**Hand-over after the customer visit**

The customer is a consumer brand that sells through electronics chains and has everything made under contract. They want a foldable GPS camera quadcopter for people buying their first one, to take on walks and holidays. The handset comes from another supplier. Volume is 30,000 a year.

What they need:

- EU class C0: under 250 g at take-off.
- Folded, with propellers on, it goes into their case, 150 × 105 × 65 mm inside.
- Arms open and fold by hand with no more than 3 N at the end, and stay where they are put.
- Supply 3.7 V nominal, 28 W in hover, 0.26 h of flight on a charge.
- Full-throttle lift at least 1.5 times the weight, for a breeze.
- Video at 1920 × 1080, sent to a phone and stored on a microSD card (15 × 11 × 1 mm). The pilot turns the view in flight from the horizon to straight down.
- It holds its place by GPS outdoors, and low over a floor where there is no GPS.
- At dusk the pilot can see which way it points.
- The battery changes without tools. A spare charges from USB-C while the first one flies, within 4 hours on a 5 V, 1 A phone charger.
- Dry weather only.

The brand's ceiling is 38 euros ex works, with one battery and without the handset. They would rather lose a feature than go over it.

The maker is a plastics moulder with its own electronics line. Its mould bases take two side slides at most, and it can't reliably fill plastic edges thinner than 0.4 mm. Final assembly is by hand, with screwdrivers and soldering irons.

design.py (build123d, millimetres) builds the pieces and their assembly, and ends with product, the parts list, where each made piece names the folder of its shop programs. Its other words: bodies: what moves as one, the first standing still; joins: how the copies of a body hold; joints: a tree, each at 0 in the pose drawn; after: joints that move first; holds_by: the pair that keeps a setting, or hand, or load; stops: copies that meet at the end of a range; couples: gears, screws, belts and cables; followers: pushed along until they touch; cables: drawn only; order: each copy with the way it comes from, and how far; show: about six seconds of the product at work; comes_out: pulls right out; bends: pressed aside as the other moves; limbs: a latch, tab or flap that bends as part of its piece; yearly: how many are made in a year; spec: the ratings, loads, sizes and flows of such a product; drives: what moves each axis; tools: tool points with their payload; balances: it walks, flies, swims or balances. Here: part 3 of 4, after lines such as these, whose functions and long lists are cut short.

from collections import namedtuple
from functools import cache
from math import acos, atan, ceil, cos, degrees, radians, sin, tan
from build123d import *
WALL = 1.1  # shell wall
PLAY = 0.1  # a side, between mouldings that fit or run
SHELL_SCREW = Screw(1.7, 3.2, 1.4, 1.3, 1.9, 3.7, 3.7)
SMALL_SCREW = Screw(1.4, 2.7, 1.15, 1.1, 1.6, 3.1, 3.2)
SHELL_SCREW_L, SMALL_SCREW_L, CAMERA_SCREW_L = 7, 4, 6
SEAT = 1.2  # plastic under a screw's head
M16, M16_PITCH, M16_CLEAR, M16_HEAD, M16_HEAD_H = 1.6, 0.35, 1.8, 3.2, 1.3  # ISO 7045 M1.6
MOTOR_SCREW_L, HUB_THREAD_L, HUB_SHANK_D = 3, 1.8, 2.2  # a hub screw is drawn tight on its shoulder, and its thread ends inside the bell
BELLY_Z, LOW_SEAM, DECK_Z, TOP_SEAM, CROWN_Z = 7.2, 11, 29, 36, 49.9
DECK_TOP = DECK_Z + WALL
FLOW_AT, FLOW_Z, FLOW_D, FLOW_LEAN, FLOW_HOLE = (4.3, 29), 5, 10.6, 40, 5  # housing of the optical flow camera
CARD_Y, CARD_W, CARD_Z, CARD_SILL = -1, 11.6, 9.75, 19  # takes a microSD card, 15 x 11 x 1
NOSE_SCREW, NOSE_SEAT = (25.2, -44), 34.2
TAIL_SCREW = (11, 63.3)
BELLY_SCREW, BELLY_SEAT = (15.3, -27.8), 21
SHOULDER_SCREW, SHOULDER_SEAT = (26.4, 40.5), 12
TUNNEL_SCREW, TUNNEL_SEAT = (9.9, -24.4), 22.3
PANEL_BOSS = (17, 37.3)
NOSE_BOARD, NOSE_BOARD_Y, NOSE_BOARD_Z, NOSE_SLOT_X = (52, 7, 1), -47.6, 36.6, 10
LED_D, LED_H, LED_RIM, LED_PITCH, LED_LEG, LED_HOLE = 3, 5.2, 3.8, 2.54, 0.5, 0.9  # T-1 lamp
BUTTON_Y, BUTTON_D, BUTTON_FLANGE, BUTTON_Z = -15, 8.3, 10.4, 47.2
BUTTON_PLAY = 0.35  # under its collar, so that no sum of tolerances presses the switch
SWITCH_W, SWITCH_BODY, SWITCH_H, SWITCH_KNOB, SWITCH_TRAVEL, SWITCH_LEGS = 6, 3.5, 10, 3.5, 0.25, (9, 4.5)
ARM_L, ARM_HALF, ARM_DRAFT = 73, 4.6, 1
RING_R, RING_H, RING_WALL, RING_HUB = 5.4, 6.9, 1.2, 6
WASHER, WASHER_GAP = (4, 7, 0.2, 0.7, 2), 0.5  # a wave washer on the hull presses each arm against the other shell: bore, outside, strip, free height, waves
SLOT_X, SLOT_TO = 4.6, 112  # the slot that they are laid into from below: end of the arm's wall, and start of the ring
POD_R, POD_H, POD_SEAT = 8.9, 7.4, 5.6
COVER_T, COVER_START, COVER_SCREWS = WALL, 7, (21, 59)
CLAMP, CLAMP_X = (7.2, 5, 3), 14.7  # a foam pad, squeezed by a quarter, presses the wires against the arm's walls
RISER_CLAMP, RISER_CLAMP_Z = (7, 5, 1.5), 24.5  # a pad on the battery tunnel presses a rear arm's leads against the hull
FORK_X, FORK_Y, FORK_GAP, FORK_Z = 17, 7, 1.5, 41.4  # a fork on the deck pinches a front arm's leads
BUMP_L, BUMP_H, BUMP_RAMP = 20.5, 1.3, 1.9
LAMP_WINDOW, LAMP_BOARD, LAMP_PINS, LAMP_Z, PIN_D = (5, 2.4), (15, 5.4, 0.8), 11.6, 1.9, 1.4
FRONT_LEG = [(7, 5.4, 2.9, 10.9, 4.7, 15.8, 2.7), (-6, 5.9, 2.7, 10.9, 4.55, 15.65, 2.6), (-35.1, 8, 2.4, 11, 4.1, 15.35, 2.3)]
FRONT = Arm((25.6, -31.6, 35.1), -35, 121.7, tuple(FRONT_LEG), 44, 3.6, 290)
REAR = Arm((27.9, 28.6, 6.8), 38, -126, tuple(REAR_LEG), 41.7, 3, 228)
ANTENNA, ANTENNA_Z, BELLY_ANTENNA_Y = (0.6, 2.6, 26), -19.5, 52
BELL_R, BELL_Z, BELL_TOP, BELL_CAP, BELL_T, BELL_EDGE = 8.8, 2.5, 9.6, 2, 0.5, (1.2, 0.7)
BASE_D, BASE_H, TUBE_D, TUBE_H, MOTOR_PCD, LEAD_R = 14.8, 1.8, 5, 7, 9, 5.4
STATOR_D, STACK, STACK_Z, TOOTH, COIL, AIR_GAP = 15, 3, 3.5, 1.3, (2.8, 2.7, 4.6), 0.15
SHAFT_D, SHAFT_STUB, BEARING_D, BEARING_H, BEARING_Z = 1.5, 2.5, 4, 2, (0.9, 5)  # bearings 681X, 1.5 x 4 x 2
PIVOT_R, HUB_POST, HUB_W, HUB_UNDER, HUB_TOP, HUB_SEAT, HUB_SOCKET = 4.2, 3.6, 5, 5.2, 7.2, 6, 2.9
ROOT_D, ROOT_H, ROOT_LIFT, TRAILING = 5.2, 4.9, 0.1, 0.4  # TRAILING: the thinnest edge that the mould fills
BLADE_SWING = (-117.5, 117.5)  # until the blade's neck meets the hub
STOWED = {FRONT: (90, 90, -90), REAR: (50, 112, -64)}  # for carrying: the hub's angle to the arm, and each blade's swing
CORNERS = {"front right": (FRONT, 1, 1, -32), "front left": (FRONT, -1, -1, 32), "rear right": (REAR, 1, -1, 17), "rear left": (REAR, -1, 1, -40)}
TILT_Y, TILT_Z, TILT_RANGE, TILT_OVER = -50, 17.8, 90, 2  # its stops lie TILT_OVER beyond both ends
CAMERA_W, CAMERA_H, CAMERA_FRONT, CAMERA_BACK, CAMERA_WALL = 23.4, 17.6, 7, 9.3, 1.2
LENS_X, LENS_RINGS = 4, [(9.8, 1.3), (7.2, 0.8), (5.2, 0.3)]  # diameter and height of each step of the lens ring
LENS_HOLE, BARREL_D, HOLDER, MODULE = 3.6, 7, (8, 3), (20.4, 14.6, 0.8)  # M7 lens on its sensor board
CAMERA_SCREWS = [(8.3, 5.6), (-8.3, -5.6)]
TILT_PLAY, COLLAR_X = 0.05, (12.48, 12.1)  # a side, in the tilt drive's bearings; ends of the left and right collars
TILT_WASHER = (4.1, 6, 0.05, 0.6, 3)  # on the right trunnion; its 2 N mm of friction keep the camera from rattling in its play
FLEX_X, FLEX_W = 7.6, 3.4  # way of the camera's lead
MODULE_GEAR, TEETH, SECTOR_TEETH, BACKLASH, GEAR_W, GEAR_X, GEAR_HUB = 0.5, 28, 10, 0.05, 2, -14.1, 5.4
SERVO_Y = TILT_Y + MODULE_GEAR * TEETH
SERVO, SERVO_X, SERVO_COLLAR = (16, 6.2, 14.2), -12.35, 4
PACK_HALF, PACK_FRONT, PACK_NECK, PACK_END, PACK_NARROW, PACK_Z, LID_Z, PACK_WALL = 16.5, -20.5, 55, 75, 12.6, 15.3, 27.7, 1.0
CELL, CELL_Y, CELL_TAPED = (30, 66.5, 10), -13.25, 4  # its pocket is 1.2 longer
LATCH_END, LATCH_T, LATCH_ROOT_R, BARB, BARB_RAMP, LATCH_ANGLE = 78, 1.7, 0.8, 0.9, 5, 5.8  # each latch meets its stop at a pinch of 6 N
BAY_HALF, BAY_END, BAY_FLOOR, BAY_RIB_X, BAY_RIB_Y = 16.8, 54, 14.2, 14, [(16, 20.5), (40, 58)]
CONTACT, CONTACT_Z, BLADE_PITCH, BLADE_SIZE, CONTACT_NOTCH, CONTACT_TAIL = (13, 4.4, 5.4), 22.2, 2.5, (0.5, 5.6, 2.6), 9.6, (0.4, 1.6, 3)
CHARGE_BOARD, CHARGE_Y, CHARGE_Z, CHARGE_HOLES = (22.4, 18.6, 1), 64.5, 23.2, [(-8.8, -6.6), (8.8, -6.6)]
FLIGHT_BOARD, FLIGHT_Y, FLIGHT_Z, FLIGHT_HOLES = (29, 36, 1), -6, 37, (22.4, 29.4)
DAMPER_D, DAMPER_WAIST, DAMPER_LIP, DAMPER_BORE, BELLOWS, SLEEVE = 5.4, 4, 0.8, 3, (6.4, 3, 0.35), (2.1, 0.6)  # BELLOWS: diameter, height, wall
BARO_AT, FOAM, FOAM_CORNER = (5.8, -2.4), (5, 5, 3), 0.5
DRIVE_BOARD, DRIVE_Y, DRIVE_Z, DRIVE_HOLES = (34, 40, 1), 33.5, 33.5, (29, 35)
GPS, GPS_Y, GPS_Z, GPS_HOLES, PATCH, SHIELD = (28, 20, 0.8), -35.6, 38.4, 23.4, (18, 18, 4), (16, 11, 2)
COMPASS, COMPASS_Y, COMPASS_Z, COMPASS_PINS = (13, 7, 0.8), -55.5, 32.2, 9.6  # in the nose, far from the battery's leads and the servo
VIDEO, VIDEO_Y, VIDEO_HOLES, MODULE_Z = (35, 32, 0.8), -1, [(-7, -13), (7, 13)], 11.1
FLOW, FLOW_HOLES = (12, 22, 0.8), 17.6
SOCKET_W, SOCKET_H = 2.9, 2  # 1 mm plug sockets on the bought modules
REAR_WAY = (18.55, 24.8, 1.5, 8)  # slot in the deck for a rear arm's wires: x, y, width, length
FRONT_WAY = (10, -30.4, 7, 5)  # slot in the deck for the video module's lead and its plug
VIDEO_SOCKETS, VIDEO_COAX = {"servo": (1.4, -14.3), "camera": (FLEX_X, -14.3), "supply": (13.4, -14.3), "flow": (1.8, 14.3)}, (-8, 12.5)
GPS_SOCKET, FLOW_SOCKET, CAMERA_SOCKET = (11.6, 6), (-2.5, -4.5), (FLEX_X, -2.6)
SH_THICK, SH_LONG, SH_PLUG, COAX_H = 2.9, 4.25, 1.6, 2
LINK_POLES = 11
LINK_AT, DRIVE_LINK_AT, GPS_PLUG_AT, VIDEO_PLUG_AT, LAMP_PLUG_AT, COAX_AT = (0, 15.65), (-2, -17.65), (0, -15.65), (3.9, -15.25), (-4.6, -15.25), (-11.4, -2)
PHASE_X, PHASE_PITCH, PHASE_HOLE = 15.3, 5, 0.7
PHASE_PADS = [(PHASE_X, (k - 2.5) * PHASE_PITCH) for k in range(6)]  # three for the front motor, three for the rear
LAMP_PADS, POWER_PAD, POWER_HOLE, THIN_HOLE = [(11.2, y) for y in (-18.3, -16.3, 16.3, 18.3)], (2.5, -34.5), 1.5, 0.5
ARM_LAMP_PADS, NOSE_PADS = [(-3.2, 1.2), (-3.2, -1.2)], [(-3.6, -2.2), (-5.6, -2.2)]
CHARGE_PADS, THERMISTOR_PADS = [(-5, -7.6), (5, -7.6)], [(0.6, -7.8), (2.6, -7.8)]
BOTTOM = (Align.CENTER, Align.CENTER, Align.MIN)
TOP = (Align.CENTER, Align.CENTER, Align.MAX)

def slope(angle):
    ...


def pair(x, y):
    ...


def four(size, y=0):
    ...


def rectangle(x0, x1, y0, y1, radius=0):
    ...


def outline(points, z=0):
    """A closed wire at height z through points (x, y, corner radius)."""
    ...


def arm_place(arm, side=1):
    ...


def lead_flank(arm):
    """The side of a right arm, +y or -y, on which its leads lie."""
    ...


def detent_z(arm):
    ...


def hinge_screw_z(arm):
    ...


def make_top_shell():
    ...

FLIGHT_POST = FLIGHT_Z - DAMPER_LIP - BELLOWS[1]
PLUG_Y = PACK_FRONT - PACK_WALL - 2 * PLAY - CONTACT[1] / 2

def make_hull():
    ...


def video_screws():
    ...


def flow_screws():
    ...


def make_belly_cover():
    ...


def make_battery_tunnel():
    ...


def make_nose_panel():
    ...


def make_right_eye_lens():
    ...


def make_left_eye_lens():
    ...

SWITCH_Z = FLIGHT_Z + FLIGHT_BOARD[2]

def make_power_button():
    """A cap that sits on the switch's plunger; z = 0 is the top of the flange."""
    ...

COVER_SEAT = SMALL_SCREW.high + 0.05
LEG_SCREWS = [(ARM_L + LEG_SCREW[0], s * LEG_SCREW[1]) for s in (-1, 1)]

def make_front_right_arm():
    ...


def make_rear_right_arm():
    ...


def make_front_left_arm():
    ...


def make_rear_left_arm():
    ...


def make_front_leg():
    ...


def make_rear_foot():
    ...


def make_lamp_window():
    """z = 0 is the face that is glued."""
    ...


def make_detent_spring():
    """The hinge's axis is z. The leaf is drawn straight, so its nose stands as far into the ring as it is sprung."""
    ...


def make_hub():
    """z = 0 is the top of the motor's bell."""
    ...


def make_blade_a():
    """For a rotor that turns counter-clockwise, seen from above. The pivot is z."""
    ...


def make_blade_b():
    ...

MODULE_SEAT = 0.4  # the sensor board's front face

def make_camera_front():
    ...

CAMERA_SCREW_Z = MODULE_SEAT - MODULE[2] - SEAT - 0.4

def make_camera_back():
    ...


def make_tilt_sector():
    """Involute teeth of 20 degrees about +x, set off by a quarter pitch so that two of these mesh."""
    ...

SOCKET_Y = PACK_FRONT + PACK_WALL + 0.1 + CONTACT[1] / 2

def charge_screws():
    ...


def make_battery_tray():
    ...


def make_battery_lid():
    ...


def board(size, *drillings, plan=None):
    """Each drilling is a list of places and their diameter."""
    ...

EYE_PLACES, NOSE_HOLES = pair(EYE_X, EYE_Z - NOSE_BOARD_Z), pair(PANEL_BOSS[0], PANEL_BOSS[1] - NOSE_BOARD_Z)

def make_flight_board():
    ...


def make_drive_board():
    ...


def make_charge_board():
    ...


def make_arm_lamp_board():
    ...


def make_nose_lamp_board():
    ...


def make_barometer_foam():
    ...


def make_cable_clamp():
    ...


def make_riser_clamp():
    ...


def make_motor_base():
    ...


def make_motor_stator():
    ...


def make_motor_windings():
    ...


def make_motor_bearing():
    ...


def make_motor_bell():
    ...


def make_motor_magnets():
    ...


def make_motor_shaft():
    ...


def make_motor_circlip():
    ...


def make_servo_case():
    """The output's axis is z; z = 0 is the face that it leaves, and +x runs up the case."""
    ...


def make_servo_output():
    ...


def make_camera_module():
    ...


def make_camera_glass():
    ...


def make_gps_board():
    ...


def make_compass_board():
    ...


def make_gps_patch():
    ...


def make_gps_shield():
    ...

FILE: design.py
def make_video_board():
    with BuildPart() as video:
        add(board(VIDEO, (VIDEO_HOLES, SMALL_SCREW.clear)))
        with Locations((0, 0, VIDEO[2])):
            with Locations(*VIDEO_SOCKETS.values()):
                Box(5.4, SOCKET_W, SOCKET_H, align=BOTTOM)
            with Locations(VIDEO_COAX):
                Cylinder(1.2, COAX_H, align=BOTTOM)
            with Locations((8, 1)):
                Box(10, 10, 1.1, align=BOTTOM)  # video encoder
    return video.part


def make_video_shield():
    with BuildPart() as shield:
        with Locations((-7.5, 0, VIDEO[2])):
            Box(15, 18, 1.8, align=BOTTOM)
        chamfer(shield.edges().group_by(Axis.Z)[-1], 0.3)
    return shield.part


def make_card_socket():
    """Takes a microSD card, 15 x 11 x 1."""
    with BuildPart() as socket:
        with Locations((VIDEO[0] / 2 - 7, CARD_Y - VIDEO_Y, 0)):
            Box(14, 13.4, 1.7, align=TOP)
            with Locations((0.6, 0, -0.3)):
                Box(13, 11.2, 1.1, align=TOP, mode=Mode.SUBTRACT)
        chamfer(socket.faces().sort_by(Axis.X)[-1].inner_wires()[0].edges(), 0.25)  # the mouth is flared
    return socket.part


def make_flow_camera():
    with BuildPart() as camera:
        add(board(FLOW, ([(0, s * FLOW_HOLES / 2) for s in (-1, 1)], SMALL_SCREW.clear)))
        Box(7.6, 7.6, 2, align=TOP)
        Cylinder(BARREL_D / 2, MODULE_Z - FLOW_Z - WALL - 0.2, align=TOP)
        Cylinder(FLOW_HOLE / 2 - 0.2, MODULE_Z - FLOW_Z - 0.3, align=TOP)
        with Locations((*FLOW_SOCKET, FLOW[2])):
            Box(5.4, SOCKET_W, SOCKET_H, align=BOTTOM)
    return camera.part


def make_antenna():
    """Its glued face lies on x = 0."""
    with BuildPart() as strip:
        Box(*ANTENNA, align=(Align.MAX, Align.CENTER, Align.CENTER))
    return strip.part


# ======== Bought: cell, contacts, switch, lamps, dampers and screws
def make_cell():
    wide, long, thick = CELL
    with BuildPart() as cell:
        with Locations((0, CELL_TAPED, 0)):
            Box(wide, long - CELL_TAPED, thick, align=(Align.CENTER, Align.MIN, Align.MIN))
        fillet(cell.edges().filter_by(Axis.Y), 3)
    return cell.part


def make_cell_protection():
    wide, _, thick = CELL
    with BuildPart() as tape:
        with Locations((0, 0, 1)):
            Box(wide - 4, CELL_TAPED, thick - 3.5, align=(Align.CENTER, Align.MIN, Align.MIN))
        fillet(tape.edges().filter_by(Axis.X).group_by(Axis.Y)[0], 0.8)
    return tape.part


def make_plug_housing():
    with BuildPart() as housing:
        Box(*CONTACT, align=BOTTOM)
    return housing.part


def make_plug_blade():
    """One of four; it stands on the housing's face."""
    with BuildPart() as blade:
        with Locations((0, CONTACT[1] / 2, CONTACT[2] / 2)):
            Box(*BLADE_SIZE, align=(Align.CENTER, Align.MIN, Align.CENTER))
        chamfer(blade.edges().group_by(Axis.Y)[-1].filter_by(Axis.X), 0.5)
    return blade.part


def make_battery_socket():
    with BuildPart() as socket:
        Box(*CONTACT, align=BOTTOM)
        with Locations((0, -0.4, CONTACT[2] / 2)):
            with GridLocations(BLADE_PITCH, 0, 4, 1):
                Box(BLADE_SIZE[0] + 0.04, CONTACT[1] - 0.8, BLADE_SIZE[2] + 0.8, mode=Mode.SUBTRACT)
        with GridLocations(BLADE_PITCH, 0, 4, 1):
            Box(*CONTACT_TAIL, align=TOP)  # solder tails
    return socket.part


def make_switch_body():
    with BuildPart() as body:
        Box(SWITCH_W, SWITCH_W, SWITCH_BODY, align=BOTTOM)
        with GridLocations(0, SWITCH_LEGS[1], 1, 2):
            Box(SWITCH_LEGS[0], 0.7, 0.3, align=BOTTOM)
        with Locations((0, 0, SWITCH_BODY - 1 - SWITCH_TRAVEL)):
            Cylinder(SWITCH_KNOB / 2 + 0.05, 2, align=BOTTOM, mode=Mode.SUBTRACT)
    return body.part


def make_switch_plunger():
    with BuildPart() as plunger:
        with Locations((0, 0, SWITCH_BODY - 1)):
            Cylinder(SWITCH_KNOB / 2, SWITCH_H - SWITCH_BODY + 1, align=BOTTOM)
    return plunger.part


def sh_socket(poles):
    """A JST SH socket with its keyed plug in it; the wires leave along +z."""
    with BuildPart() as socket:
        Box(poles + 2, SH_THICK, SH_LONG, align=BOTTOM)
        with Locations((0, 0, SH_LONG)):
            Box(poles + 1, SH_THICK - 0.9, SH_PLUG, align=BOTTOM)
            with Locations((0, 0, SH_PLUG)):
                Box(poles + 2.6, SH_THICK - 0.9, 0.7, align=TOP)  # the plug's grips
    return socket.part


def make_link_socket():
    return sh_socket(LINK_POLES)


def make_gps_socket():
    return sh_socket(6)


def make_video_socket():
    return sh_socket(4)


def make_lamp_socket():
    return sh_socket(2)


def make_antenna_socket():
    """A U.FL socket with its plug."""
    with BuildPart() as socket:
        Box(2.6, 2.6, 0.4, align=BOTTOM)
        Cylinder(1.1, COAX_H, align=BOTTOM)
        chamfer(socket.edges().group_by(Axis.Z)[-1], 0.3)
    return socket.part


def make_led():
    with BuildPart() as led:
        Cylinder(LED_D / 2, LED_H, align=BOTTOM)
        fillet(led.edges().group_by(Axis.Z)[-1], LED_D / 2 - 0.05)
        Cylinder(LED_RIM / 2, 1, align=BOTTOM)
        with GridLocations(LED_PITCH, 0, 2, 1):
            Box(LED_LEG, LED_LEG, NOSE_BOARD[2] + 0.8, align=TOP)
    return led.part


def make_damper():
    """A hollow bellows: its floor is screwed to a post, and its neck is buttoned into the board."""
    (wide, high, wall), floor, bore = BELLOWS, SLEEVE[1], DAMPER_BORE / 2
    under = high + DAMPER_LIP
    over, lip, waist = under + FLIGHT_BOARD[2], DAMPER_D / 2, DAMPER_WAIST / 2
    with BuildPart() as damper:
        with BuildSketch(Plane.XZ):
            with BuildLine():
                Polyline((bore + 0.1, floor), (SLEEVE[0] / 2, floor), (SLEEVE[0] / 2, 0), (waist, 0))
                ThreePointArc((waist, 0), (wide / 2, high / 2), (waist, high))
                Polyline((waist, high), (lip, high + 0.3), (lip, under), (waist, under), (waist, over), (lip, over), (lip - 0.5, over + DAMPER_LIP), (bore, over + DAMPER_LIP), (bore, high - wall))
                ThreePointArc((bore, high - wall), (wide / 2 - wall, high / 2), (bore + 0.1, floor))
            make_face()
        revolve(axis=Axis.Z)
    return damper.part


def make_damper_sleeve():
    """The screw is drawn tight on it, and leaves the rubber free."""
    with BuildPart() as sleeve:
        Cylinder(SLEEVE[0] / 2, SLEEVE[1], align=BOTTOM)
        Hole(SMALL_SCREW.clear / 2)
    return sleeve.part


def wave_washer(bore, outside, thick, free, waves):
    """At its free height."""
    rise, half = lambda angle: (free - thick) * (1 - cos(radians(waves * angle))) / 2, 180 // waves
    with BuildPart() as washer:
        for start in range(0, 360, half):
            add(Solid.make_loft([(Plane.XZ * outline(rectangle(bore / 2, outside / 2, rise(a), rise(a) + thick))).rotate(Axis.Z, a) for a in range(start, start + half + 1, 15)]))
    return washer.part


def make_wave_washer():
    return wave_washer(*WASHER)


def make_tilt_washer():
    return wave_washer(*TILT_WASHER)


def pan_screw(d, head, high, length, point):
    """Cross-recessed pan head on z = 0, shank down; point is the length of a thread-forming screw's taper."""
    tip = [(d / 2, point - length), (0.1 * d, -length)] if point else [(d / 2, 0.2 - length), (d / 2 - 0.2, -length)]
    with BuildPart() as screw:
        with BuildSketch(Plane.XZ):
            add(Face(outline([(0, -length), *tip[::-1], (d / 2, 0), (head / 2, 0), (head / 2, 0.55 * high), (0.43 * head, 0.88 * high), (0.32 * head, high), (0, high)])))
        revolve(axis=Axis.Z)
        with BuildSketch(Plane.XY.offset(high)):
            Rectangle(0.55 * head, 0.14 * head)
            Rectangle(0.14 * head, 0.55 * head)
        extrude(amount=-0.6 * high, mode=Mode.SUBTRACT)
    return screw.part

def make_shell_screw():
    return pan_screw(*SHELL_SCREW[:3], SHELL_SCREW_L, 0.8 * SHELL_SCREW.d)


def make_small_screw():
    return pan_screw(*SMALL_SCREW[:3], SMALL_SCREW_L, 0.8 * SMALL_SCREW.d)


def make_camera_screw():
    return pan_screw(*SMALL_SCREW[:3], CAMERA_SCREW_L, 0.8 * SMALL_SCREW.d)


def make_motor_screw():
    return pan_screw(M16, M16_HEAD, M16_HEAD_H, MOTOR_SCREW_L, 0)


def make_hub_screw():
    with BuildPart() as screw:
        add(pan_screw(M16, M16_HEAD, M16_HEAD_H, HUB_SEAT + HUB_THREAD_L, 0))
        Cylinder(HUB_SHANK_D / 2, HUB_SEAT, align=TOP)
    return screw.part


# ======== Places
UP, DOWN, FORWARD, BACKWARD = (0, 0, 0), (180, 0, 0), (90, 0, 0), (-90, 0, 0)  # where a piece's +z points
ARM_AT = [arm_place(arm, side) for arm, side, _, _ in CORNERS.values()]
MOTOR_AT = [at * Pos(ARM_L, 0, POD_SEAT) for at in ARM_AT]
ROTOR_AT = [Location(at.position, (0, 0, corner[3])) for at, corner in zip(MOTOR_AT, CORNERS.values())]
PIVOT_AT = [[at * Rot(0, 0, turn) * Pos(PIVOT_R, 0, BELL_TOP) for turn in (0, 180)] for at in ROTOR_AT]
DETENT_AT = [Location((side * arm.hinge[0], arm.hinge[1], detent_z(arm)), (0, 0, 0 if side > 0 else 180)) for arm, side, _, _ in CORNERS.values()]
WASHER_AT = [at * (Pos(0, 0, -WASHER_GAP) if corner[0] is FRONT else Location((0, 0, RING_H + WASHER_GAP), DOWN)) for at, corner in zip(ARM_AT, CORNERS.values())]
RISER_AT = [Plane((s * (BAY_HALF - PLAY + WALL + 0.02), REAR_WAY[1], RISER_CLAMP_Z), x_dir=(0, 1, 0), z_dir=(s, 0, 0)).location for s in (1, -1)]
LAMP_AT = [at * Pos(corner[0].lamp, 0, 0) for at, corner in zip(ARM_AT, CORNERS.values())]
CAMERA_AT = Location((0, TILT_Y, TILT_Z), FORWARD)
NOSE_BOARD_AT = Location((0, NOSE_BOARD_Y, NOSE_BOARD_Z), FORWARD)
GPS_AT, VIDEO_AT, PLUG_AT = Pos(0, GPS_Y, GPS_Z), Pos(0, VIDEO_Y, MODULE_Z), Pos(0, PLUG_Y, CONTACT_Z)
CELL_AT, SWITCH_AT = Pos(0, CELL_Y, PACK_Z + PACK_WALL), Pos(0, BUTTON_Y, SWITCH_Z)
LEG_LEAN = (FRONT_LEG[1][5] - FRONT_LEG[2][5]) / (FRONT_LEG[1][0] - FRONT_LEG[2][0])
ANTENNA_AT = Location((ARM_L + FRONT_LEG[1][5] + (ANTENNA_Z - FRONT_LEG[1][0]) * LEG_LEAN - COVER_T, 0, ANTENNA_Z), (0, degrees(LEG_LEAN), 0))
BELLY_ANTENNA_AT, COMPASS_AT = Location((0, BELLY_ANTENNA_Y, BELLY_Z + WALL), (0, 90, 0)), Pos(0, COMPASS_Y, COMPASS_Z)


def across(x, y):
    """On a shaft of the tilt drive: z points left, x up."""
    return Plane((x, y, TILT_Z), x_dir=(0, 0, 1), z_dir=(-1, 0, 0)).location


def screws(spots, z, way):
    return [Location((x, y, z), way) for x, y in spots]


def on_flight_board(at):
    return Pos(at[0], FLIGHT_Y + at[1], SWITCH_Z)


def under_flight_board(at):
    """A socket that lies there and opens forward."""
    return Location((at[0], FLIGHT_Y + at[1] + SH_LONG / 2, FLIGHT_Z - SH_THICK / 2), FORWARD)


def on_drive_board(at, side=1):
    return Pos(side * at[0], DRIVE_Y + at[1], DRIVE_Z + DRIVE_BOARD[2])


def blades(sense):
    return [at * Pos(0, 0, ROOT_LIFT) for pivots, corner in zip(PIVOT_AT, CORNERS.values()) if corner[2] == sense for at in pivots]


if __name__ == "__main__":
    shell_screw, small_screw, camera_screw, motor_screw, hub_screw = make_shell_screw(), make_small_screw(), make_camera_screw(), make_motor_screw(), make_hub_screw()
    leg, foot, window, lamp_board, detent, antenna = make_front_leg(), make_rear_foot(), make_lamp_window(), make_arm_lamp_board(), make_detent_spring(), make_antenna()
    base, stator, windings, bearing = make_motor_base(), make_motor_stator(), make_motor_windings(), make_motor_bearing()
    bell, magnets, shaft, circlip = make_motor_bell(), make_motor_magnets(), make_motor_shaft(), make_motor_circlip()
    hub, blade_a, blade_b, gear = make_hub(), make_blade_a(), make_blade_b(), make_tilt_sector()
    led, damper, sleeve, plug_blade, link_socket = make_led(), make_damper(), make_damper_sleeve(), make_plug_blade(), make_link_socket()
    clamp, riser_clamp, washer = make_cable_clamp(), make_riser_clamp(), make_wave_washer()
    assembly = Compound(children=[
        Pos() * make_hull(),  # Hull-1
        Pos() * make_top_shell(),  # Top shell-1
        Pos() * make_belly_cover(),  # Belly cover-1
        Pos() * make_battery_tunnel(),  # Battery tunnel-1
        Pos() * make_nose_panel(),  # Nose panel-1
        Pos() * make_right_eye_lens(),  # Right eye lens-1
        Pos() * make_left_eye_lens(),  # Left eye lens-1
        NOSE_BOARD_AT * make_nose_lamp_board(),  # Nose lamp board-1
        *[NOSE_BOARD_AT * Pos(x, y, NOSE_BOARD[2]) * led for x, y in EYE_PLACES],  # Nose LED
        *[Location((x, NOSE_BOARD_Y, z), BACKWARD) * small_screw for x, z in pair(*PANEL_BOSS)],  # Nose board screw
        Pos(0, BUTTON_Y, BUTTON_Z) * make_power_button(),  # Power button-1
        *[at * shell_screw for at in screws(pair(*FRONT.hinge[:2]), hinge_screw_z(FRONT), DOWN) + screws(pair(*REAR.hinge[:2]), hinge_screw_z(REAR), DOWN)],  # Hinge screw
        *[at * shell_screw for at in screws(pair(*NOSE_SCREW), NOSE_SEAT - SEAT, DOWN) + screws(pair(*TAIL_SCREW), TOP_SEAM - SEAT, DOWN)],  # Top shell screw
        *[at * shell_screw for at in screws(pair(*BELLY_SCREW), BELLY_SEAT - SEAT, DOWN) + screws(pair(*SHOULDER_SCREW), SHOULDER_SEAT - SEAT, DOWN)],  # Belly screw
        *[at * shell_screw for at in screws(pair(*TUNNEL_SCREW), TUNNEL_SEAT - SEAT, DOWN)],  # Tunnel screw
        ARM_AT[0] * make_front_right_arm(),  # Front right arm-1
        ARM_AT[1] * make_front_left_arm(),  # Front left arm-1
        ARM_AT[2] * make_rear_right_arm(),  # Rear right arm-1
        ARM_AT[3] * make_rear_left_arm(),  # Rear left arm-1
        *[at * leg for at in ARM_AT[:2]],  # Front leg
        *[at * foot for at in ARM_AT[2:]],  # Rear foot
        *[at * Location((x, 0, COVER_SEAT), DOWN) * small_screw for at in ARM_AT for x in COVER_SCREWS],  # Undercover screw
        *[at * place * small_screw for at in ARM_AT for place in screws(LEG_SCREWS, 0, DOWN)],  # Leg screw
        *[at * Pos(0, 0, COVER_T - BUMP_H) * window for at in LAMP_AT],  # Lamp window
        *[at * Location((0, 0, LAMP_Z + LAMP_BOARD[2]), DOWN) * lamp_board for at in LAMP_AT],  # Arm lamp board
        *[at * Pos(CLAMP_X, 0, COVER_T + CLAMP[1] / 2) * Plane.YZ.location * clamp for at in ARM_AT],  # Cable clamp
        *[at * riser_clamp for at in RISER_AT],  # Riser clamp
        *[at * antenna for at in (BELLY_ANTENNA_AT, ARM_AT[1] * ANTENNA_AT)],  # Antenna
        *[at * detent for at in DETENT_AT],  # Detent spring
        *[at * washer for at in WASHER_AT],  # Wave washer
        *[at * base for at in MOTOR_AT],  # Motor base
        *[at * stator for at in MOTOR_AT],  # Motor stator
        *[at * windings for at in MOTOR_AT],  # Motor windings
        *[at * Pos(0, 0, z) * bearing for at in MOTOR_AT for z in BEARING_Z],  # Motor bearing
        *[at * bell for at in ROTOR_AT],  # Motor bell
        *[at * magnets for at in ROTOR_AT],  # Motor magnets
        *[at * shaft for at in ROTOR_AT],  # Motor shaft
        *[at * circlip for at in ROTOR_AT],  # Motor circlip
        *[at * Rot(0, 0, 120 * k) * Location((MOTOR_PCD / 2, 0, -SEAT), DOWN) * motor_screw for at in MOTOR_AT for k in range(3)],  # Motor screw
        *[at * Pos(0, 0, BELL_TOP) * hub for at in ROTOR_AT],  # Hub
        *[at * blade_a for at in blades(1)],  # Blade A
        *[at * blade_b for at in blades(-1)],  # Blade B
        *[at * Pos(0, 0, HUB_SEAT) * hub_screw for pivots in PIVOT_AT for at in pivots],  # Hub screw
        CAMERA_AT * make_camera_front(),  # Camera front-1
        CAMERA_AT * make_camera_back(),  # Camera back-1
        CAMERA_AT * make_camera_module(),  # Camera module-1
        CAMERA_AT * make_camera_glass(),  # Camera lens-1
        *[CAMERA_AT * at * camera_screw for at in screws(CAMERA_SCREWS, CAMERA_SCREW_Z, DOWN)],  # Camera screw
        across(GEAR_X, TILT_Y) * Rot(0, 0, 90 + TILT_RANGE / 2) * gear,  # Tilt sector-1
        across(GEAR_X, SERVO_Y) * Rot(0, 0, 270 - TILT_RANGE / 2) * gear,  # Tilt sector-2
        CAMERA_AT * Location((COLLAR_X[1], 0, 0), (0, 90, 0)) * make_tilt_washer(),  # Tilt washer-1
        across(SERVO_X, SERVO_Y) * make_servo_case(),  # Servo case-1
        across(SERVO_X, SERVO_Y) * make_servo_output(),  # Servo output-1
        Pos(0, FLIGHT_Y, FLIGHT_Z) * make_flight_board(),  # Flight board-1
        SWITCH_AT * make_switch_body(),  # Switch body-1
        SWITCH_AT * make_switch_plunger(),  # Switch plunger-1
        on_flight_board(BARO_AT) * make_barometer_foam(),  # Barometer foam-1
        *[at * link_socket for at in (on_flight_board(LINK_AT), on_drive_board(DRIVE_LINK_AT))],  # Link socket
        on_flight_board(GPS_PLUG_AT) * make_gps_socket(),  # GPS socket-1
        on_flight_board(COAX_AT) * make_antenna_socket(),  # Antenna socket-1
        under_flight_board(VIDEO_PLUG_AT) * make_video_socket(),  # Video socket-1
        under_flight_board(LAMP_PLUG_AT) * make_lamp_socket(),  # Lamp socket-1
        *[at * damper for at in screws(four(FLIGHT_HOLES, FLIGHT_Y), FLIGHT_POST, UP)],  # Damper
        *[at * sleeve for at in screws(four(FLIGHT_HOLES, FLIGHT_Y), FLIGHT_POST, UP)],  # Damper sleeve
        *[at * small_screw for at in screws(four(FLIGHT_HOLES, FLIGHT_Y), FLIGHT_POST + SLEEVE[1], UP)],  # Flight board screw
        Pos(0, DRIVE_Y, DRIVE_Z) * make_drive_board(),  # Drive board-1
        *[at * small_screw for at in screws(four(DRIVE_HOLES, DRIVE_Y), DRIVE_Z + DRIVE_BOARD[2], UP)],  # Drive board screw
        GPS_AT * make_gps_board(),  # GPS board-1
        GPS_AT * make_gps_patch(),  # GPS patch-1
        GPS_AT * make_gps_shield(),  # GPS shield-1
        COMPASS_AT * make_compass_board(),  # Compass board-1
        VIDEO_AT * make_video_board(),  # Video board-1
        VIDEO_AT * make_video_shield(),  # Video shield-1
        VIDEO_AT * make_card_socket(),  # Card socket-1
        Pos(*FLOW_AT, MODULE_Z) * make_flow_camera(),  # Flow camera-1
        *[at * small_screw for at in screws(pair(GPS_HOLES / 2, GPS_Y), GPS_Z + GPS[2], UP) + screws(video_screws() + flow_screws(), MODULE_Z + VIDEO[2], UP)],  # Module screw
        PLUG_AT * make_plug_housing(),  # Battery plug-1
        *[PLUG_AT * Pos((k - 1.5) * BLADE_PITCH, 0, 0) * plug_blade for k in range(4)],  # Plug blade
        Pos() * make_battery_tray(),  # Battery tray-1
        Pos() * make_battery_lid(),  # Battery lid-1
        CELL_AT * make_cell(),  # Cell-1
        CELL_AT * make_cell_protection(),  # Cell protection-1
        Pos(0, SOCKET_Y, CONTACT_Z) * make_battery_socket(),  # Battery socket-1
        Pos(0, CHARGE_Y, CHARGE_Z) * make_charge_board(),  # Charge board-1
        *[at * small_screw for at in screws(charge_screws(), CHARGE_Z + CHARGE_BOARD[2], UP)],  # Charge board screw
    ])


# ======== Wiring
# Rails
#   VBAT  3.7 V from the cell through its protection, 16 A at full throttle: two 18 AWG leads to the blade socket, and two short ones from the blade plug to the drive board, crossed so that their fields cancel.
#   VMOT  VBAT behind the drive board's main switch, for the four bridges, their controllers and the arm lamps. A shunt gives its current to the flight board.
#   VSW   3.7 V, 0.8 A from the flight board's buck-boost converter, down to 2.8 V at the cell; it feeds the video module, the servo and the nose lamps.
#         VBAT reaches the converter through a 2 A thin-film fuse, two poles of the 11-way link and the latching switch.
#   3V3   0.3 A from VSW by a linear regulator: processor, inertial sensor, barometer, receiver, GPS and compass.
#   VBUS  5 V from USB-C to the pack's switching charger, which gives the cell 0.75 A through a fuse and two 26 AWG leads. The thermistor lies on the cell's near end.
# Drives and sensors
#   Rotors       2.5 A each in the windings in hover, 3.8 A at full throttle, from a bridge of six transistors, by three 26 AWG leads through the arm. Back EMF gives the position.
#   Tilt servo   0.3 A at stall; supply and pulse from the video module by a 3-way lead. Its own potentiometer is the encoder.
#   Arm lamps    15 mA each, switched and fused at 0.2 A on the drive board, by two 32 AWG leads through the arm. Nose lamps: two leads from the flight board.
#   GPS, compass 6-way lead to the flight board; the compass hangs on the GPS module by four leads. Cameras: a flat lead each to the video module, which has a 4-way lead to the flight board.
#   Antennas     coaxial leads from the left front leg to the receiver, and from the belly cover to the video module.
#   Stop         there are no brakes and no fan. The main switch is open while the button is down or the flight board is off, whatever the processor does;
#                the processor opens it too, on the handset's command, too much current or too much tilt.
# The leads of the battery, the rotors and the lamps are soldered into the drive board before it is screwed down; the others end in keyed plugs.
# Those that the belly cover's modules take from the hull have loops, so that they are plugged with the cover 25 off.
POWER_D, PHASE_D, COAX_D, SIGNAL_D, THIN_D, BEND = 1.6, 0.8, 0.8, 0.5, 0.4, 3.3  # BEND: radius in diameters
FLAT_D = 0.3
INNER, OUTER, LOWER, UPPER, THIN_LANES = 2.15, 3, 4, 4.85, [(2, 5.5), (2.5, 5.5)]  # lanes on an arm's flank: from its middle, and from its underside
# Folding winds up to 9 mm of an arm's leads onto its hub, out of a bight beside the hinge; in front, two waves follow the bight
WAVE, BIGHT = (-20.5, 4.8, 3.2, 3.1), (14.3, 33.3)
LOOP_Y, LOOP_PITCH, LOOP_Z = -31, 3.4, (9.4, 18.8)


def lead(d, colour, *runs):
    """A cable through the corners of each run (body, points), with every corner rounded."""
    corners = [(body, Vector(p)) for body, points in runs for p in points]
    through = []
    for k, (body, p) in enumerate(corners):
        before, after = (p - corners[k - 1][1]).normalized(), (corners[(k + 1) % len(corners)][1] - p).normalized()
        if k in (0, len(corners) - 1):
            marks = [(p, before if k else after)]
        elif (angle := before.get_angle(after)) < 2:
            marks = [(p, after)]
        else:
            arc = Edge.make_tangent_arc(p - before * BEND * d * slope(angle / 2), before, p + after * BEND * d * slope(angle / 2))
            steps = ceil(angle / 32)
            marks = [(arc @ (n / steps), arc % (n / steps)) for n in range(steps + 1)]
        through += [[body, list(at), list(way)] for at, way in marks if not through or (at - Vector(through[-1][1])).length > 0.05]
    return {"d": d, "finish": f"{colour} plastic", "through": through}


def waves(x, z, count):
    """Corners of the slack that a front arm's lead has beside the flight board."""
    start, high, run, flat = WAVE
    return [(x, start + k * 2 * (run + flat) + dy, z + dz) for k in range(count) for dy, dz in ((0, 0), (run, high), (run + flat, high), (2 * run + flat, 0))]


def arm_leads(k, corner):
    """A corner's three phases, its lamp's two leads and, at the front left, the antenna's lead."""
    arm, side, _, _ = CORNERS[corner]
    lamp, top, flank = arm.lamp + ARM_LAMP_PADS[0][0], LAMP_Z + LAMP_BOARD[2], lead_flank(arm)
    pads = [on_drive_board(at).position for at in (PHASE_PADS[:3] + LAMP_PADS[:2] if arm is FRONT else PHASE_PADS[3:] + LAMP_PADS[2:])]

    def laid(d, colour, start, lane, inboard):
        """start and lane are given on the +y flank; inboard goes on from the bight, on the right side."""
        y, z = lane
        way = [*start, (COVER_SCREWS[0] + 3, y, z), (SLOT_X - 1.3 + y / 3, y, z)]
        in_arm = [(ARM_AT[k] * Pos(x, side * flank * y, h)).position for x, y, h in way]
        bight = (front_lane(y), in_arm[-1].Y) if arm is FRONT else (BIGHT[0] - y, BIGHT[1] + y)
        return lead(d, colour, (f"{corner} arm", in_arm), ("body", [(side * x, y, h) for x, y, h in ((*bight, arm.hinge[2] + z), *inboard)]))

    def front_lane(y):
        return FORK_X + (INNER + OUTER) / 2 - y

    def to_pad(n, lane, rise, over):
        """The way to a hole of the drive board; a rear arm's lead passes the deck at y = rise and goes on at the height over."""
        (x, y, h), z, riser = pads[n], arm.hinge[2] + lane[1], REAR_WAY[0] + 0.3
        if arm is FRONT:
            way, over = [*waves(front_lane(lane[0]), z, 2), (front_lane(lane[0]), y - 6, z)], z
        else:
            way = [(BIGHT[0] - lane[0], rise, z), (riser, rise, z), (riser, rise, over), (PHASE_X + 2.1, y - 4.5, over)]
        return [*way, (x, y, over), (x, y, h)]

    leads = []
    for colour, y, lane, n, rise, over in (("red", -0.95, (INNER, LOWER), 0, 26.9, 37.3), ("yellow", 0, (INNER, UPPER), 2 if arm is FRONT else 1, 25.9, 38.2),
                                           ("black", 0.95, (OUTER, UPPER), 1 if arm is FRONT else 2, 24.9, 39.1)):
        start = [(ARM_L - LEAD_R, y, POD_SEAT + STACK_Z - 0.8), (ARM_L - LEAD_R, y, lane[1] - 2), (COVER_SCREWS[1] + 2.5, lane[0], lane[1] - 1.25)]
        leads.append(laid(PHASE_D, colour, start, lane, to_pad(n, lane, rise, over)))
    for n, pole, rise, over in ((4, 1, 24, 39.8), (3, -1, 23.3, 40.3)):
        y, lane = flank * pole * ARM_LAMP_PADS[0][1], THIN_LANES[pole == flank]
        leads.append(laid(THIN_D, "black" if pole == side else "red", [(lamp, y, top), (lamp, y, lane[1])], lane, to_pad(n, lane, rise, over)))
    if corner == "front left":
        tip, high = (ANTENNA_AT * Pos(-ANTENNA[0], 0, ANTENNA[2] / 2)).position, FRONT.hinge[2] + LOWER
        start = [tuple(tip), (tip.X - 0.6, 0, 2), (ARM_L, 1.2, 2), (ARM_L - 6, OUTER, 2), (COVER_SCREWS[1] + 2.5, OUTER, LOWER - 1.25)]
        x, y, z = (on_flight_board(COAX_AT) * Pos(0, 0, COAX_H - 0.6)).position
        inboard = [*waves(front_lane(OUTER), high, 1), (PHASE_X, y + 2.2, high), (-x - 0.4, y + 8, high), (-x - 5.6, y + 5, z), (-x - 5.6, y, z), (-x - 1.1, y, z)]
        leads.append(laid(COAX_D, "grey", start, (OUTER, LOWER), inboard))
    return leads


def poles(count, way, twin=1):
    """The cores of a lead with plugs of 1 mm pitch: the place and the colour of each, counted from plus along way. twin: the poles that plus and minus each have."""
    return [(way * (k - (count - 1) / 2), ("red", "black", "white")[min(k // twin, 2)]) for k in range(count)]


def service_loop(x, end):
    """Corners of a lead's slack in front of the battery: along the belly, up, and down again to the height end."""
    low, high = LOOP_Z
    return [(x, LOOP_Y + k * LOOP_PITCH, z) for k, z in ((0, low), (1, low), (1, high), (2, high), (2, end))]


def body_leads():
    plug = lambda at: (at * Pos(0, 0, SH_LONG + SH_PLUG)).position
    video = lambda name, way: (VIDEO_AT * Pos(*VIDEO_SOCKETS[name], VIDEO[2] + SOCKET_H / 2) * Pos(0, way * SOCKET_W / 2, 0)).position
    over = lambda a, b, z: [a, (a.X, a.Y, z), (b.X, b.Y, z), b]
    cell_top, tails, charger = PACK_Z + PACK_WALL + CELL[2], CONTACT_Z - POWER_D / 2, CHARGE_Z + CHARGE_BOARD[2]
    leads = []
    for side, colour, arch in ((1, "red", 32.9), (-1, "black", 36.2)):
        x, pad, low = side * BLADE_PITCH, on_drive_board(POWER_PAD, -side).position, DECK_TOP + 0.9
        leads += [lead(POWER_D, colour, ("battery", [(x, CELL_Y + 1, tails), (x, SOCKET_Y - CONTACT_TAIL[1] / 2, tails)])),
                  lead(POWER_D, colour, ("body", [(x, PLUG_Y, CONTACT_Z + CONTACT[2] - 0.8), (x, PLUG_Y, arch), (pad.X, pad.Y - 6.4, low), (pad.X, pad.Y - 1.6, low), (pad.X, pad.Y, DRIVE_Z + 0.4)]))]
    for (x, y), colour in zip(CHARGE_PADS, ("red", "black")):
        leads.append(lead(PHASE_D, colour, ("battery", over(Vector(x, CELL_Y + 1.3, cell_top - 2.5), Vector(x, CHARGE_Y + y, charger), cell_top + 0.6))))
    for x, y in THERMISTOR_PADS:
        z = cell_top + THIN_D / 2
        leads.append(lead(THIN_D, "white", ("battery", [(x, CELL_Y + CELL[1] - 4, z), (x, CHARGE_Y + y, z), (x, CHARGE_Y + y, charger)])))
    socket = plug(under_flight_board(LAMP_PLUG_AT))
    for (x, y), colour, pole in zip(NOSE_PADS, ("red", "black"), (0.5, -0.5)):
        pad = (NOSE_BOARD_AT * Pos(x, y, 0)).position
        leads.append(lead(THIN_D, colour, ("body", [pad, (x, -32, pad.Z), (socket.X + pole, socket.Y - 2, socket.Z), (socket.X + pole, socket.Y, socket.Z)])))
    socket, supply, servo, camera, x = plug(under_flight_board(VIDEO_PLUG_AT)), video("supply", -1), video("servo", -1), video("camera", -1), FRONT_WAY[0] + 0.3
    flow, back = (Pos(*FLOW_AT, MODULE_Z) * Pos(*FLOW_SOCKET, FLOW[2] + SOCKET_H / 2)).position, MODULE_SEAT - MODULE[2] - SOCKET_H
    gps, coax = (GPS_AT * Pos(*GPS_SOCKET, GPS[2] + SOCKET_H)).position, (VIDEO_AT * Pos(*VIDEO_COAX, VIDEO[2] + COAX_H / 2)).position
    for pole, colour in poles(6, -1):
        leads.append(lead(SIGNAL_D, colour, ("body", over(plug(on_flight_board(GPS_PLUG_AT)) + (pole, 0, 0), gps + (0, pole, 0), 46.4))))
    compass = over((COMPASS_AT * Pos(0, COMPASS[1] / 2 - 1, COMPASS[2])).position, (GPS_AT * Pos(0, 0.45 - GPS[1] / 2, GPS[2])).position, NOSE_BOARD_Z + NOSE_BOARD[1] / 2 + 1)
    for cores, way in ((poles(LINK_POLES, 1, 2), over(plug(on_flight_board(LINK_AT)), plug(on_drive_board(DRIVE_LINK_AT)), 46.4)), (poles(4, 1), compass),
                       (poles(4, -1), [socket, (socket.X, -28.3, socket.Z), (x, LOOP_Y, socket.Z), *service_loop(x, supply.Z), (supply.X, supply.Y - 1.5, supply.Z), supply]),
                       (poles(3, 1), [(2.4, SERVO_Y, TILT_Z - SERVO[1] / 2), (2.4, SERVO_Y, LOOP_Z[0]), *service_loop(2.4, servo.Z)[1:], (servo.X, servo.Y - 1.5, servo.Z), servo])):
        leads += [lead(SIGNAL_D, colour, ("body", [Vector(p) + (pole, 0, 0) for p in way])) for pole, colour in cores]
    strip = BELLY_Z + WALL + ANTENNA[0] + COAX_D / 2
    return [*leads,
            lead(COAX_D, "grey", ("body", [(coax.X, BELLY_ANTENNA_Y, strip), (coax.X, coax.Y + 18, strip), (coax.X, coax.Y + 8, coax.Z), coax + (0, 1.2, 0)])),
            lead(FLAT_D, "orange", ("body", [flow - (0, SOCKET_W / 2, 0), video("flow", 1)])),
            # the camera's flat lead has a loop behind the bulkhead, which the tilt takes up
            lead(FLAT_D, "orange", ("camera", [(CAMERA_AT * Pos(*CAMERA_SOCKET, z)).position for z in (back, 1 - CAMERA_BACK)]),
                 ("body", [(FLEX_X, -37.5, 15.6), (FLEX_X, -37.5, 24.5), (FLEX_X, -34, 24.5), (FLEX_X, -34, LOOP_Z[0]), *service_loop(FLEX_X, camera.Z)[1:], camera]))]


CABLES = [*(cable for k, corner in enumerate(CORNERS) for cable in arm_leads(k, corner)), *body_leads()]


# ======== The product
GREY, BLACK, CHARCOAL = "#858381 plastic", "#242424 plastic", "#3e3e40 plastic"
MOTOR = "brushless outrunner motor 1503, 7000 KV, 3.7 V, 4 A, shaft 1.5"
SERVO_UNIT = "micro servo 2 g, 3.7 V, 0.015 N m, flatted output"
CAMERA_UNIT = "camera module 1920 x 1080 with M7 lens, 3.3 V 0.3 W"
GPS_UNIT = "GPS module with 18 mm patch antenna and a compass on leads, 3.3 V 0.15 W"
VIDEO_UNIT = "WiFi video module with microSD socket, 3.7 V 1.2 W"
CELL_UNIT = "lithium polymer pouch cell 103064, 10 x 30 x 66.5, 3.7 V, 2200 mAh, 20 A, with protection board and thermistor"
PLUG_UNIT = "blade battery plug, 4 poles, 2.5 mm pitch, 20 A"
SWITCH_UNIT = "tactile switch 6 x 6 x 10, surface mount, 1.6 N"
DAMPER_UNIT = "silicone damping bellows with brass sleeve, 0.4 N/mm, for a 4 mm hole in a 1 mm board"
MOTOR_FIXED, MOTOR_TURNING = ["Motor base", "Motor stator", "Motor windings"], ["Motor bell", "Motor magnets", "Motor shaft", "Motor circlip"]
TOP_RPM, X, Y, Z = 18300, [1, 0, 0], [0, 1, 0], [0, 0, 1]
BELOW, LEFT = [0, 0, -1], [-1, 0, 0]


def made(name, material, finish, **more):
    return {name: {"folder": name.lower().replace(" ", "_"), "material": material, "finish": finish, **more}}


def bought(name, unit, material, finish, grams, **more):
    return {name: {"bought": unit, "material": material, "finish": finish, "grams": grams, **more}}


def tapped(spots, z0, z1):
    return [{"male": False, "d": M16, "pitch": M16_PITCH, "from": [x, y, z0], "to": [x, y, z1]} for x, y in spots]


def copies(name, count, group=0):
    return [f"{name}-{group * count + k + 1}" for k in range(count)]


def put(names, way, travel=30):
    return {"put": [names] if isinstance(names, str) else names, "from": way, "travel": travel}


def group(name, first, *steps):
    return {"group": name, "steps": [{"put": [first] if isinstance(first, str) else first}, *steps]}


# Each corner's copies, bodies, joints and sub-assemblies
bodies, joints, stops, joins, drives, arm_groups, propellers, stowed = {}, [], [], [], [], [], [], {}
for k, (corner, (arm, side, sense, angle)) in enumerate(CORNERS.items()):
    n, fold, spin = k + 1, f"{corner} fold", f"{corner} rotor"
    shell, cover = f"{corner.capitalize()} arm-1", f"Front leg-{n}" if arm is FRONT else f"Rear foot-{n - 2}"
    fixed, turning = [*(f"{part}-{n}" for part in MOTOR_FIXED), *copies("Motor bearing", 2, k)], [f"{part}-{n}" for part in MOTOR_TURNING]
    pair_of_blades = copies("Blade A" if sense > 0 else "Blade B", 2, k // 2)
    inside = [f"Lamp window-{n}", f"Arm lamp board-{n}", f"Cable clamp-{n}", *(["Antenna-2"] if corner == "front left" else [])]
    cover_screws = copies("Undercover screw", 2, k) + copies("Leg screw", 2, k)
    bodies[f"{corner} arm"] = [shell, cover, *inside, *fixed, *copies("Motor screw", 3, k), *cover_screws]
    bodies[spin] = [*turning, f"Hub-{n}", *copies("Hub screw", 2, k)]
    joins += [[part, cover, "glue"] for part in inside]
    hub_angle, *swings = STOWED[arm]
    stowed |= {spin: sense * (ARM_AT[k].orientation.Z + side * hub_angle - angle) % 360, **{f"{corner} blade {b + 1}": sense * side * swings[b] for b in (0, 1)}}
    # a rear propeller is turned along its arm to fold; the rear arm folds first, as the front leg sweeps through its room
    rear = corner.replace("front", "rear")
    first = {f"{rear} rotor": CORNERS[rear][2] * (arm_place(REAR, side).orientation.Z - CORNERS[rear][3]) % 180, **({f"{rear} fold": abs(REAR.fold)} if arm is FRONT else {})}
    joints += [{"name": fold, "type": "hinge", "on": "body", "moves": f"{corner} arm", "at": list(ARM_AT[k].position), "axis": [0, 0, side * (1 if arm.fold > 0 else -1)],
                "range": [0, abs(arm.fold)], "holds_by": [f"Detent spring-{n}", shell], "after": first, "lifted": True},
               {"name": spin, "type": "hinge", "on": f"{corner} arm", "moves": spin, "at": list(ROTOR_AT[k].position), "axis": [0, 0, sense]}]
    stops += [{"joint": fold, "at": 0, "between": [shell, "Hull-1"]}, {"joint": fold, "at": abs(arm.fold), "between": [shell, "Hull-1" if arm is FRONT else "Belly cover-1"]}]
    drives.append({"joint": spin, "by": [f"Motor stator-{n}", f"Motor bell-{n}"], "rated": 0.004, "peak": 0.005, "speed": 6 * TOP_RPM})
    for b, blade in enumerate(pair_of_blades):
        name = f"{corner} blade {b + 1}"
        bodies[name] = [blade]
        joints.append({"name": name, "type": "hinge", "on": spin, "moves": name, "at": list(PIVOT_AT[k][b].position), "axis": [0, 0, sense], "range": list(BLADE_SWING)})
        stops += [{"joint": name, "at": end, "between": [blade, f"Hub-{n}"]} for end in BLADE_SWING]
    arm_groups += [group(f"{corner} undercover", cover, *(put(part, Z, 45) for part in inside)),
                   group(f"{corner} arm", shell, put(fixed + turning, Z), put(copies("Motor screw", 3, k), BELOW), put(f"@{corner} undercover", BELOW),
                         put(cover_screws, BELOW))]
    propellers += [group(f"{corner} propeller", f"Hub-{n}", *(put(blade, BELOW, 10) for blade in pair_of_blades)), put(f"@{corner} propeller", Z, 10), put(copies("Hub screw", 2, k), Z, 10)]

ROTORS = [f"{corner} rotor" for corner in CORNERS]
TOP_SOCKETS, UNDER_SOCKETS = ["Link socket-1", "GPS socket-1", "Antenna socket-1"], ["Video socket-1", "Lamp socket-1"]
LATCHES = {"right latch": 1, "left latch": -1}

product = {
    "name": "Folding GPS camera quadcopter",
    "yearly": 30000,
    "pieces": {
        **made("Hull", "ABS", GREY), **made("Top shell", "ABS", GREY), **made("Belly cover", "ABS", GREY), **made("Battery tunnel", "ABS", GREY),
        **made("Nose panel", "ABS", GREY), **made("Power button", "ABS", GREY), **made("Right eye lens", "PC", "clear"), **made("Left eye lens", "PC", "clear"),
        **made("Front right arm", "ABS", GREY), **made("Front left arm", "ABS", GREY), **made("Rear right arm", "ABS", GREY), **made("Rear left arm", "ABS", GREY),
        **made("Front leg", "ABS", GREY), **made("Rear foot", "ABS", GREY), **made("Lamp window", "PC", "clear"),

        **made("Detent spring", "stainless steel 420", "stainless steel", flexible=True),
        **made("Hub", "PA6", CHARCOAL), **made("Blade A", "PA6", CHARCOAL), **made("Blade B", "PA6", CHARCOAL),
        **made("Camera front", "ABS", BLACK), **made("Camera back", "ABS", BLACK), **made("Tilt sector", "acetal (POM)", "white plastic"),
        **made("Battery tray", "ABS", GREY), **made("Battery lid", "ABS", GREY),
        **made("Barometer foam", "foam", "black foam"), **made("Cable clamp", "foam", "black foam"), **made("Riser clamp", "foam", "black foam"),
        **made("Flight board", "FR4", "green"), **made("Drive board", "FR4", "green"), **made("Charge board", "FR4", "green"),
        **made("Nose lamp board", "FR4", "black"), **made("Arm lamp board", "FR4", "green"),
        **bought("Motor base", MOTOR, "aluminium", "black anodised", 0.75,
                 threads=tapped([(MOTOR_PCD / 2 * cos(radians(a)), MOTOR_PCD / 2 * sin(radians(a))) for a in (0, 120, 240)], 0, BASE_H)),
        **bought("Motor stator", MOTOR, "silicon steel", "dark green paint", 1.8), **bought("Motor windings", MOTOR, "copper", "copper", 1.5),
        **bought("Motor bearing", MOTOR, "bearing steel", "steel", 0.12),
        **bought("Motor bell", MOTOR, "aluminium and steel", "aluminium", 2.1, threads=tapped(pair(PIVOT_R, 0), BELL_TOP, BELL_TOP - BELL_CAP)),
        **bought("Motor magnets", MOTOR, "NdFeB", "nickel", 0.75), **bought("Motor shaft", MOTOR, "stainless steel 420", "steel", 0.16),
        **bought("Motor circlip", MOTOR, "spring steel", "blackened steel", 0.01),
        **bought("Servo case", SERVO_UNIT, "PA6", "#27408b plastic", 1.9), **bought("Servo output", SERVO_UNIT, "acetal (POM)", "white plastic", 0.1),
        **bought("Camera module", CAMERA_UNIT, "FR4 and PC", BLACK, 1.8), **bought("Camera lens", CAMERA_UNIT, "glass", "#10201f plastic", 0.03),
        **bought("GPS board", GPS_UNIT, "FR4", "#14306a plastic", 1.3), **bought("GPS patch", GPS_UNIT, "ceramic", "#d9b99b plastic", 5.3),
        **bought("GPS shield", GPS_UNIT, "copper", "copper", 0.6), **bought("Compass board", GPS_UNIT, "FR4", "#14306a plastic", 0.16),
        **bought("Video board", VIDEO_UNIT, "FR4", "#14306a plastic", 3.4), **bought("Video shield", VIDEO_UNIT, "nickel silver", "nickel", 1.1),
        **bought("Card socket", VIDEO_UNIT, "stainless steel", "stainless steel", 0.5),
        **bought("Flow camera", "optical flow camera module, 3.3 V 0.1 W", "FR4 and PC", BLACK, 1.2),
        **bought("Antenna", "strip antenna 2.4 GHz with coaxial lead", "FR4", BLACK, 0.4),
        **bought("Cell", CELL_UNIT, "cell in aluminium foil", "aluminium", 41), **bought("Cell protection", CELL_UNIT, "polyimide tape over a board", "yellow", 1.2),
        **bought("Battery plug", PLUG_UNIT, "PA6", BLACK, 0.4), **bought("Plug blade", PLUG_UNIT, "brass", "gold", 0.06),
        **bought("Battery socket", "blade battery socket, 4 poles, 2.5 mm pitch, 20 A", "PA6 with phosphor bronze contacts", BLACK, 0.8),
        **bought("Switch body", SWITCH_UNIT, "PA6", BLACK, 0.2), **bought("Switch plunger", SWITCH_UNIT, "acetal (POM)", GREY, 0.03),
        **bought("Nose LED", "white 3 mm lamp LED, 3 V 20 mA, legs cut short", "epoxy", "white", 0.06),
        **bought("Link socket", "JST SH socket BM11B with its plug, 1 A a pole", "PA6", "white plastic", 0.3),
        **bought("GPS socket", "JST SH socket BM06B with its plug, 1 A", "PA6", "white plastic", 0.18),
        **bought("Video socket", "JST SH socket SM04B with its plug, 1 A", "PA6", "white plastic", 0.13),
        **bought("Lamp socket", "JST SH socket SM02B with its plug, 1 A", "PA6", "white plastic", 0.09),
        **bought("Antenna socket", "U.FL coaxial socket with its plug", "brass", "gold", 0.05),
        **bought("Damper", DAMPER_UNIT, "silicone", "#d0602a rubber", 0.07), **bought("Damper sleeve", DAMPER_UNIT, "brass", "brass", 0.01),
        **bought("Wave washer", "wave spring washer 4 x 7 x 0.2, two waves, 0.7 high, 11 N at 0.5", "stainless spring steel", "stainless steel", 0.04, flexible=True),
        **bought("Tilt washer", "wave spring washer 4.1 x 6 x 0.05, 0.6 high, 1.5 N at 0.4", "stainless spring steel", "blackened steel", 0.006, flexible=True),
        **{name: {"bought": f"TAPPING {SHELL_SCREW.d}x{SHELL_SCREW_L}"} for name in ("Hinge screw", "Top shell screw", "Belly screw", "Tunnel screw")},
        **{name: {"bought": f"TAPPING {SMALL_SCREW.d}x{SMALL_SCREW_L}"}
           for name in ("Undercover screw", "Leg screw", "Nose board screw", "Flight board screw", "Drive board screw", "Charge board screw", "Module screw")},
        "Camera screw": {"bought": f"TAPPING {SMALL_SCREW.d}x{CAMERA_SCREW_L}"},
        "Motor screw": {"bought": f"ISO7045 M1.6x{MOTOR_SCREW_L}"},
        **bought("Hub screw", "cross-recessed shoulder screw M1.6 x 1.8, shoulder 2.2 x 6", "steel", "blackened steel", 0.26,
                 threads=[{"male": True, "d": M16, "pitch": M16_PITCH, "from": [0, 0, -HUB_SEAT - HUB_THREAD_L], "to": [0, 0, -HUB_SEAT]}]),
    },
    "bodies": {
        "body": ["Hull-1"],
        **bodies,
        "camera": ["Camera front-1", "Camera back-1", "Camera module-1", "Camera lens-1", *copies("Camera screw", 2), "Tilt sector-1", "Tilt washer-1"],
        "servo output": ["Servo output-1", "Tilt sector-2"],
        "battery": ["Battery tray-1", "Battery lid-1", "Cell-1", "Cell protection-1", "Battery socket-1", "Charge board-1", *copies("Charge board screw", 2)],
        "button": ["Power button-1"],
        "plunger": ["Switch plunger-1"],
    },
    "joins": [
        *joins,
        ["Right eye lens-1", "Nose panel-1", "glue"], ["Left eye lens-1", "Nose panel-1", "glue"], ["Camera lens-1", "Camera module-1", "glue"],
        *([name, "Nose lamp board-1", "solder"] for name in copies("Nose LED", 2)),
        *([name, "Flight board-1", "solder"] for name in ("Switch body-1", *TOP_SOCKETS, *UNDER_SOCKETS)),
        ["Link socket-2", "Drive board-1", "solder"], ["Barometer foam-1", "Flight board-1", "glue"],
        ["Tilt sector-1", "Camera front-1", "press"], ["Tilt sector-2", "Servo output-1", "press"],  # the flats carry the torque, and ribs of the hull keep both on
        ["Battery lid-1", "Battery tray-1", "weld"],
        ["Cell-1", "Battery tray-1", "glue"], ["Cell protection-1", "Cell-1", "glue"],
        ["Servo case-1", "Hull-1", "glue"], ["Compass board-1", "Hull-1", "glue"], ["Antenna-1", "Belly cover-1", "glue"],
        *([name, "Battery tunnel-1", "glue"] for name in copies("Riser clamp", 2)),
    ],
    "joints": [
        *joints,
        {"name": "camera tilt", "type": "hinge", "on": "body", "moves": "camera", "at": [0, TILT_Y, TILT_Z], "axis": X, "range": [-TILT_OVER, TILT_RANGE + TILT_OVER]},
        {"name": "servo output", "type": "hinge", "on": "body", "moves": "servo output", "at": [SERVO_X, SERVO_Y, TILT_Z], "axis": X},
        {"name": "battery slide", "type": "slide", "on": "body", "moves": "battery", "at": [0, PACK_END, PACK_Z], "axis": Y, "range": [0, PACK_END - PACK_FRONT], "comes_out": True,
         "after": {name: LATCH_ANGLE for name in LATCHES}, "holds_by": ["Battery tray-1", "Hull-1"]},
        {"name": "power button", "type": "slide", "on": "body", "moves": "button", "at": [0, BUTTON_Y, CROWN_Z], "axis": BELOW, "range": [-BUTTON_PLAY, SWITCH_TRAVEL],
         "holds_by": ["Power button-1", "Switch plunger-1"]},
        {"name": "switch", "type": "slide", "on": "body", "moves": "plunger", "at": [0, BUTTON_Y, SWITCH_Z], "axis": BELOW, "range": [0, SWITCH_TRAVEL]},  # its own dome returns it
    ],
    "limbs": [{"name": name, "of": "Battery tray-1", "box": [[min(s * 14.2, s * 18.5), PACK_NECK + 0.5, PACK_Z - 0.5], [max(s * 14.2, s * 18.5), LATCH_END + 1, LID_Z + 0.5]],
               "at": [s * (PACK_HALF - LATCH_T / 2), PACK_NECK + 0.5, PACK_Z], "axis": [0, 0, s], "range": [0, LATCH_ANGLE]} for name, s in LATCHES.items()],
    "stops": [*stops, {"joint": "battery slide", "at": 0, "between": ["Battery tray-1", "Battery tunnel-1"]},
              {"joint": "camera tilt", "at": -TILT_OVER, "between": ["Tilt sector-1", "Belly cover-1"]},
              {"joint": "camera tilt", "at": TILT_RANGE + TILT_OVER, "between": ["Tilt sector-1", "Hull-1"]},
              {"joint": "power button", "at": -BUTTON_PLAY, "between": ["Power button-1", "Top shell-1"]},
              {"joint": "power button", "at": SWITCH_TRAVEL, "between": ["Power button-1", "Switch plunger-1"]},
              {"joint": "switch", "at": SWITCH_TRAVEL, "between": ["Switch plunger-1", "Switch body-1"]}],
    "bends": [[f"Detent spring-{k + 1}", f"{corner.capitalize()} arm-1"] for k, corner in enumerate(CORNERS)],
    "followers": [{"joint": "switch", "between": ["Switch plunger-1", "Power button-1"], "toward": -1}],
    "couples": [{"follows": "servo output", "drive": "camera tilt", "ratio": -1, "between": ["Tilt sector-2", "Tilt sector-1"]}],
    "drives": [*drives, {"joint": "camera tilt", "by": ["Servo case-1", "Servo output-1"], "rated": 0.005, "peak": 0.015, "speed": 300}],
    "tools": [{"on": "Camera front-1", "at": [LENS_X, TILT_Y - CAMERA_FRONT, TILT_Z], "payload_kg": 0}],
    "balances": True,  # in flight its rotors keep it level; on the ground it stands on two legs and two feet
    "cables": CABLES,
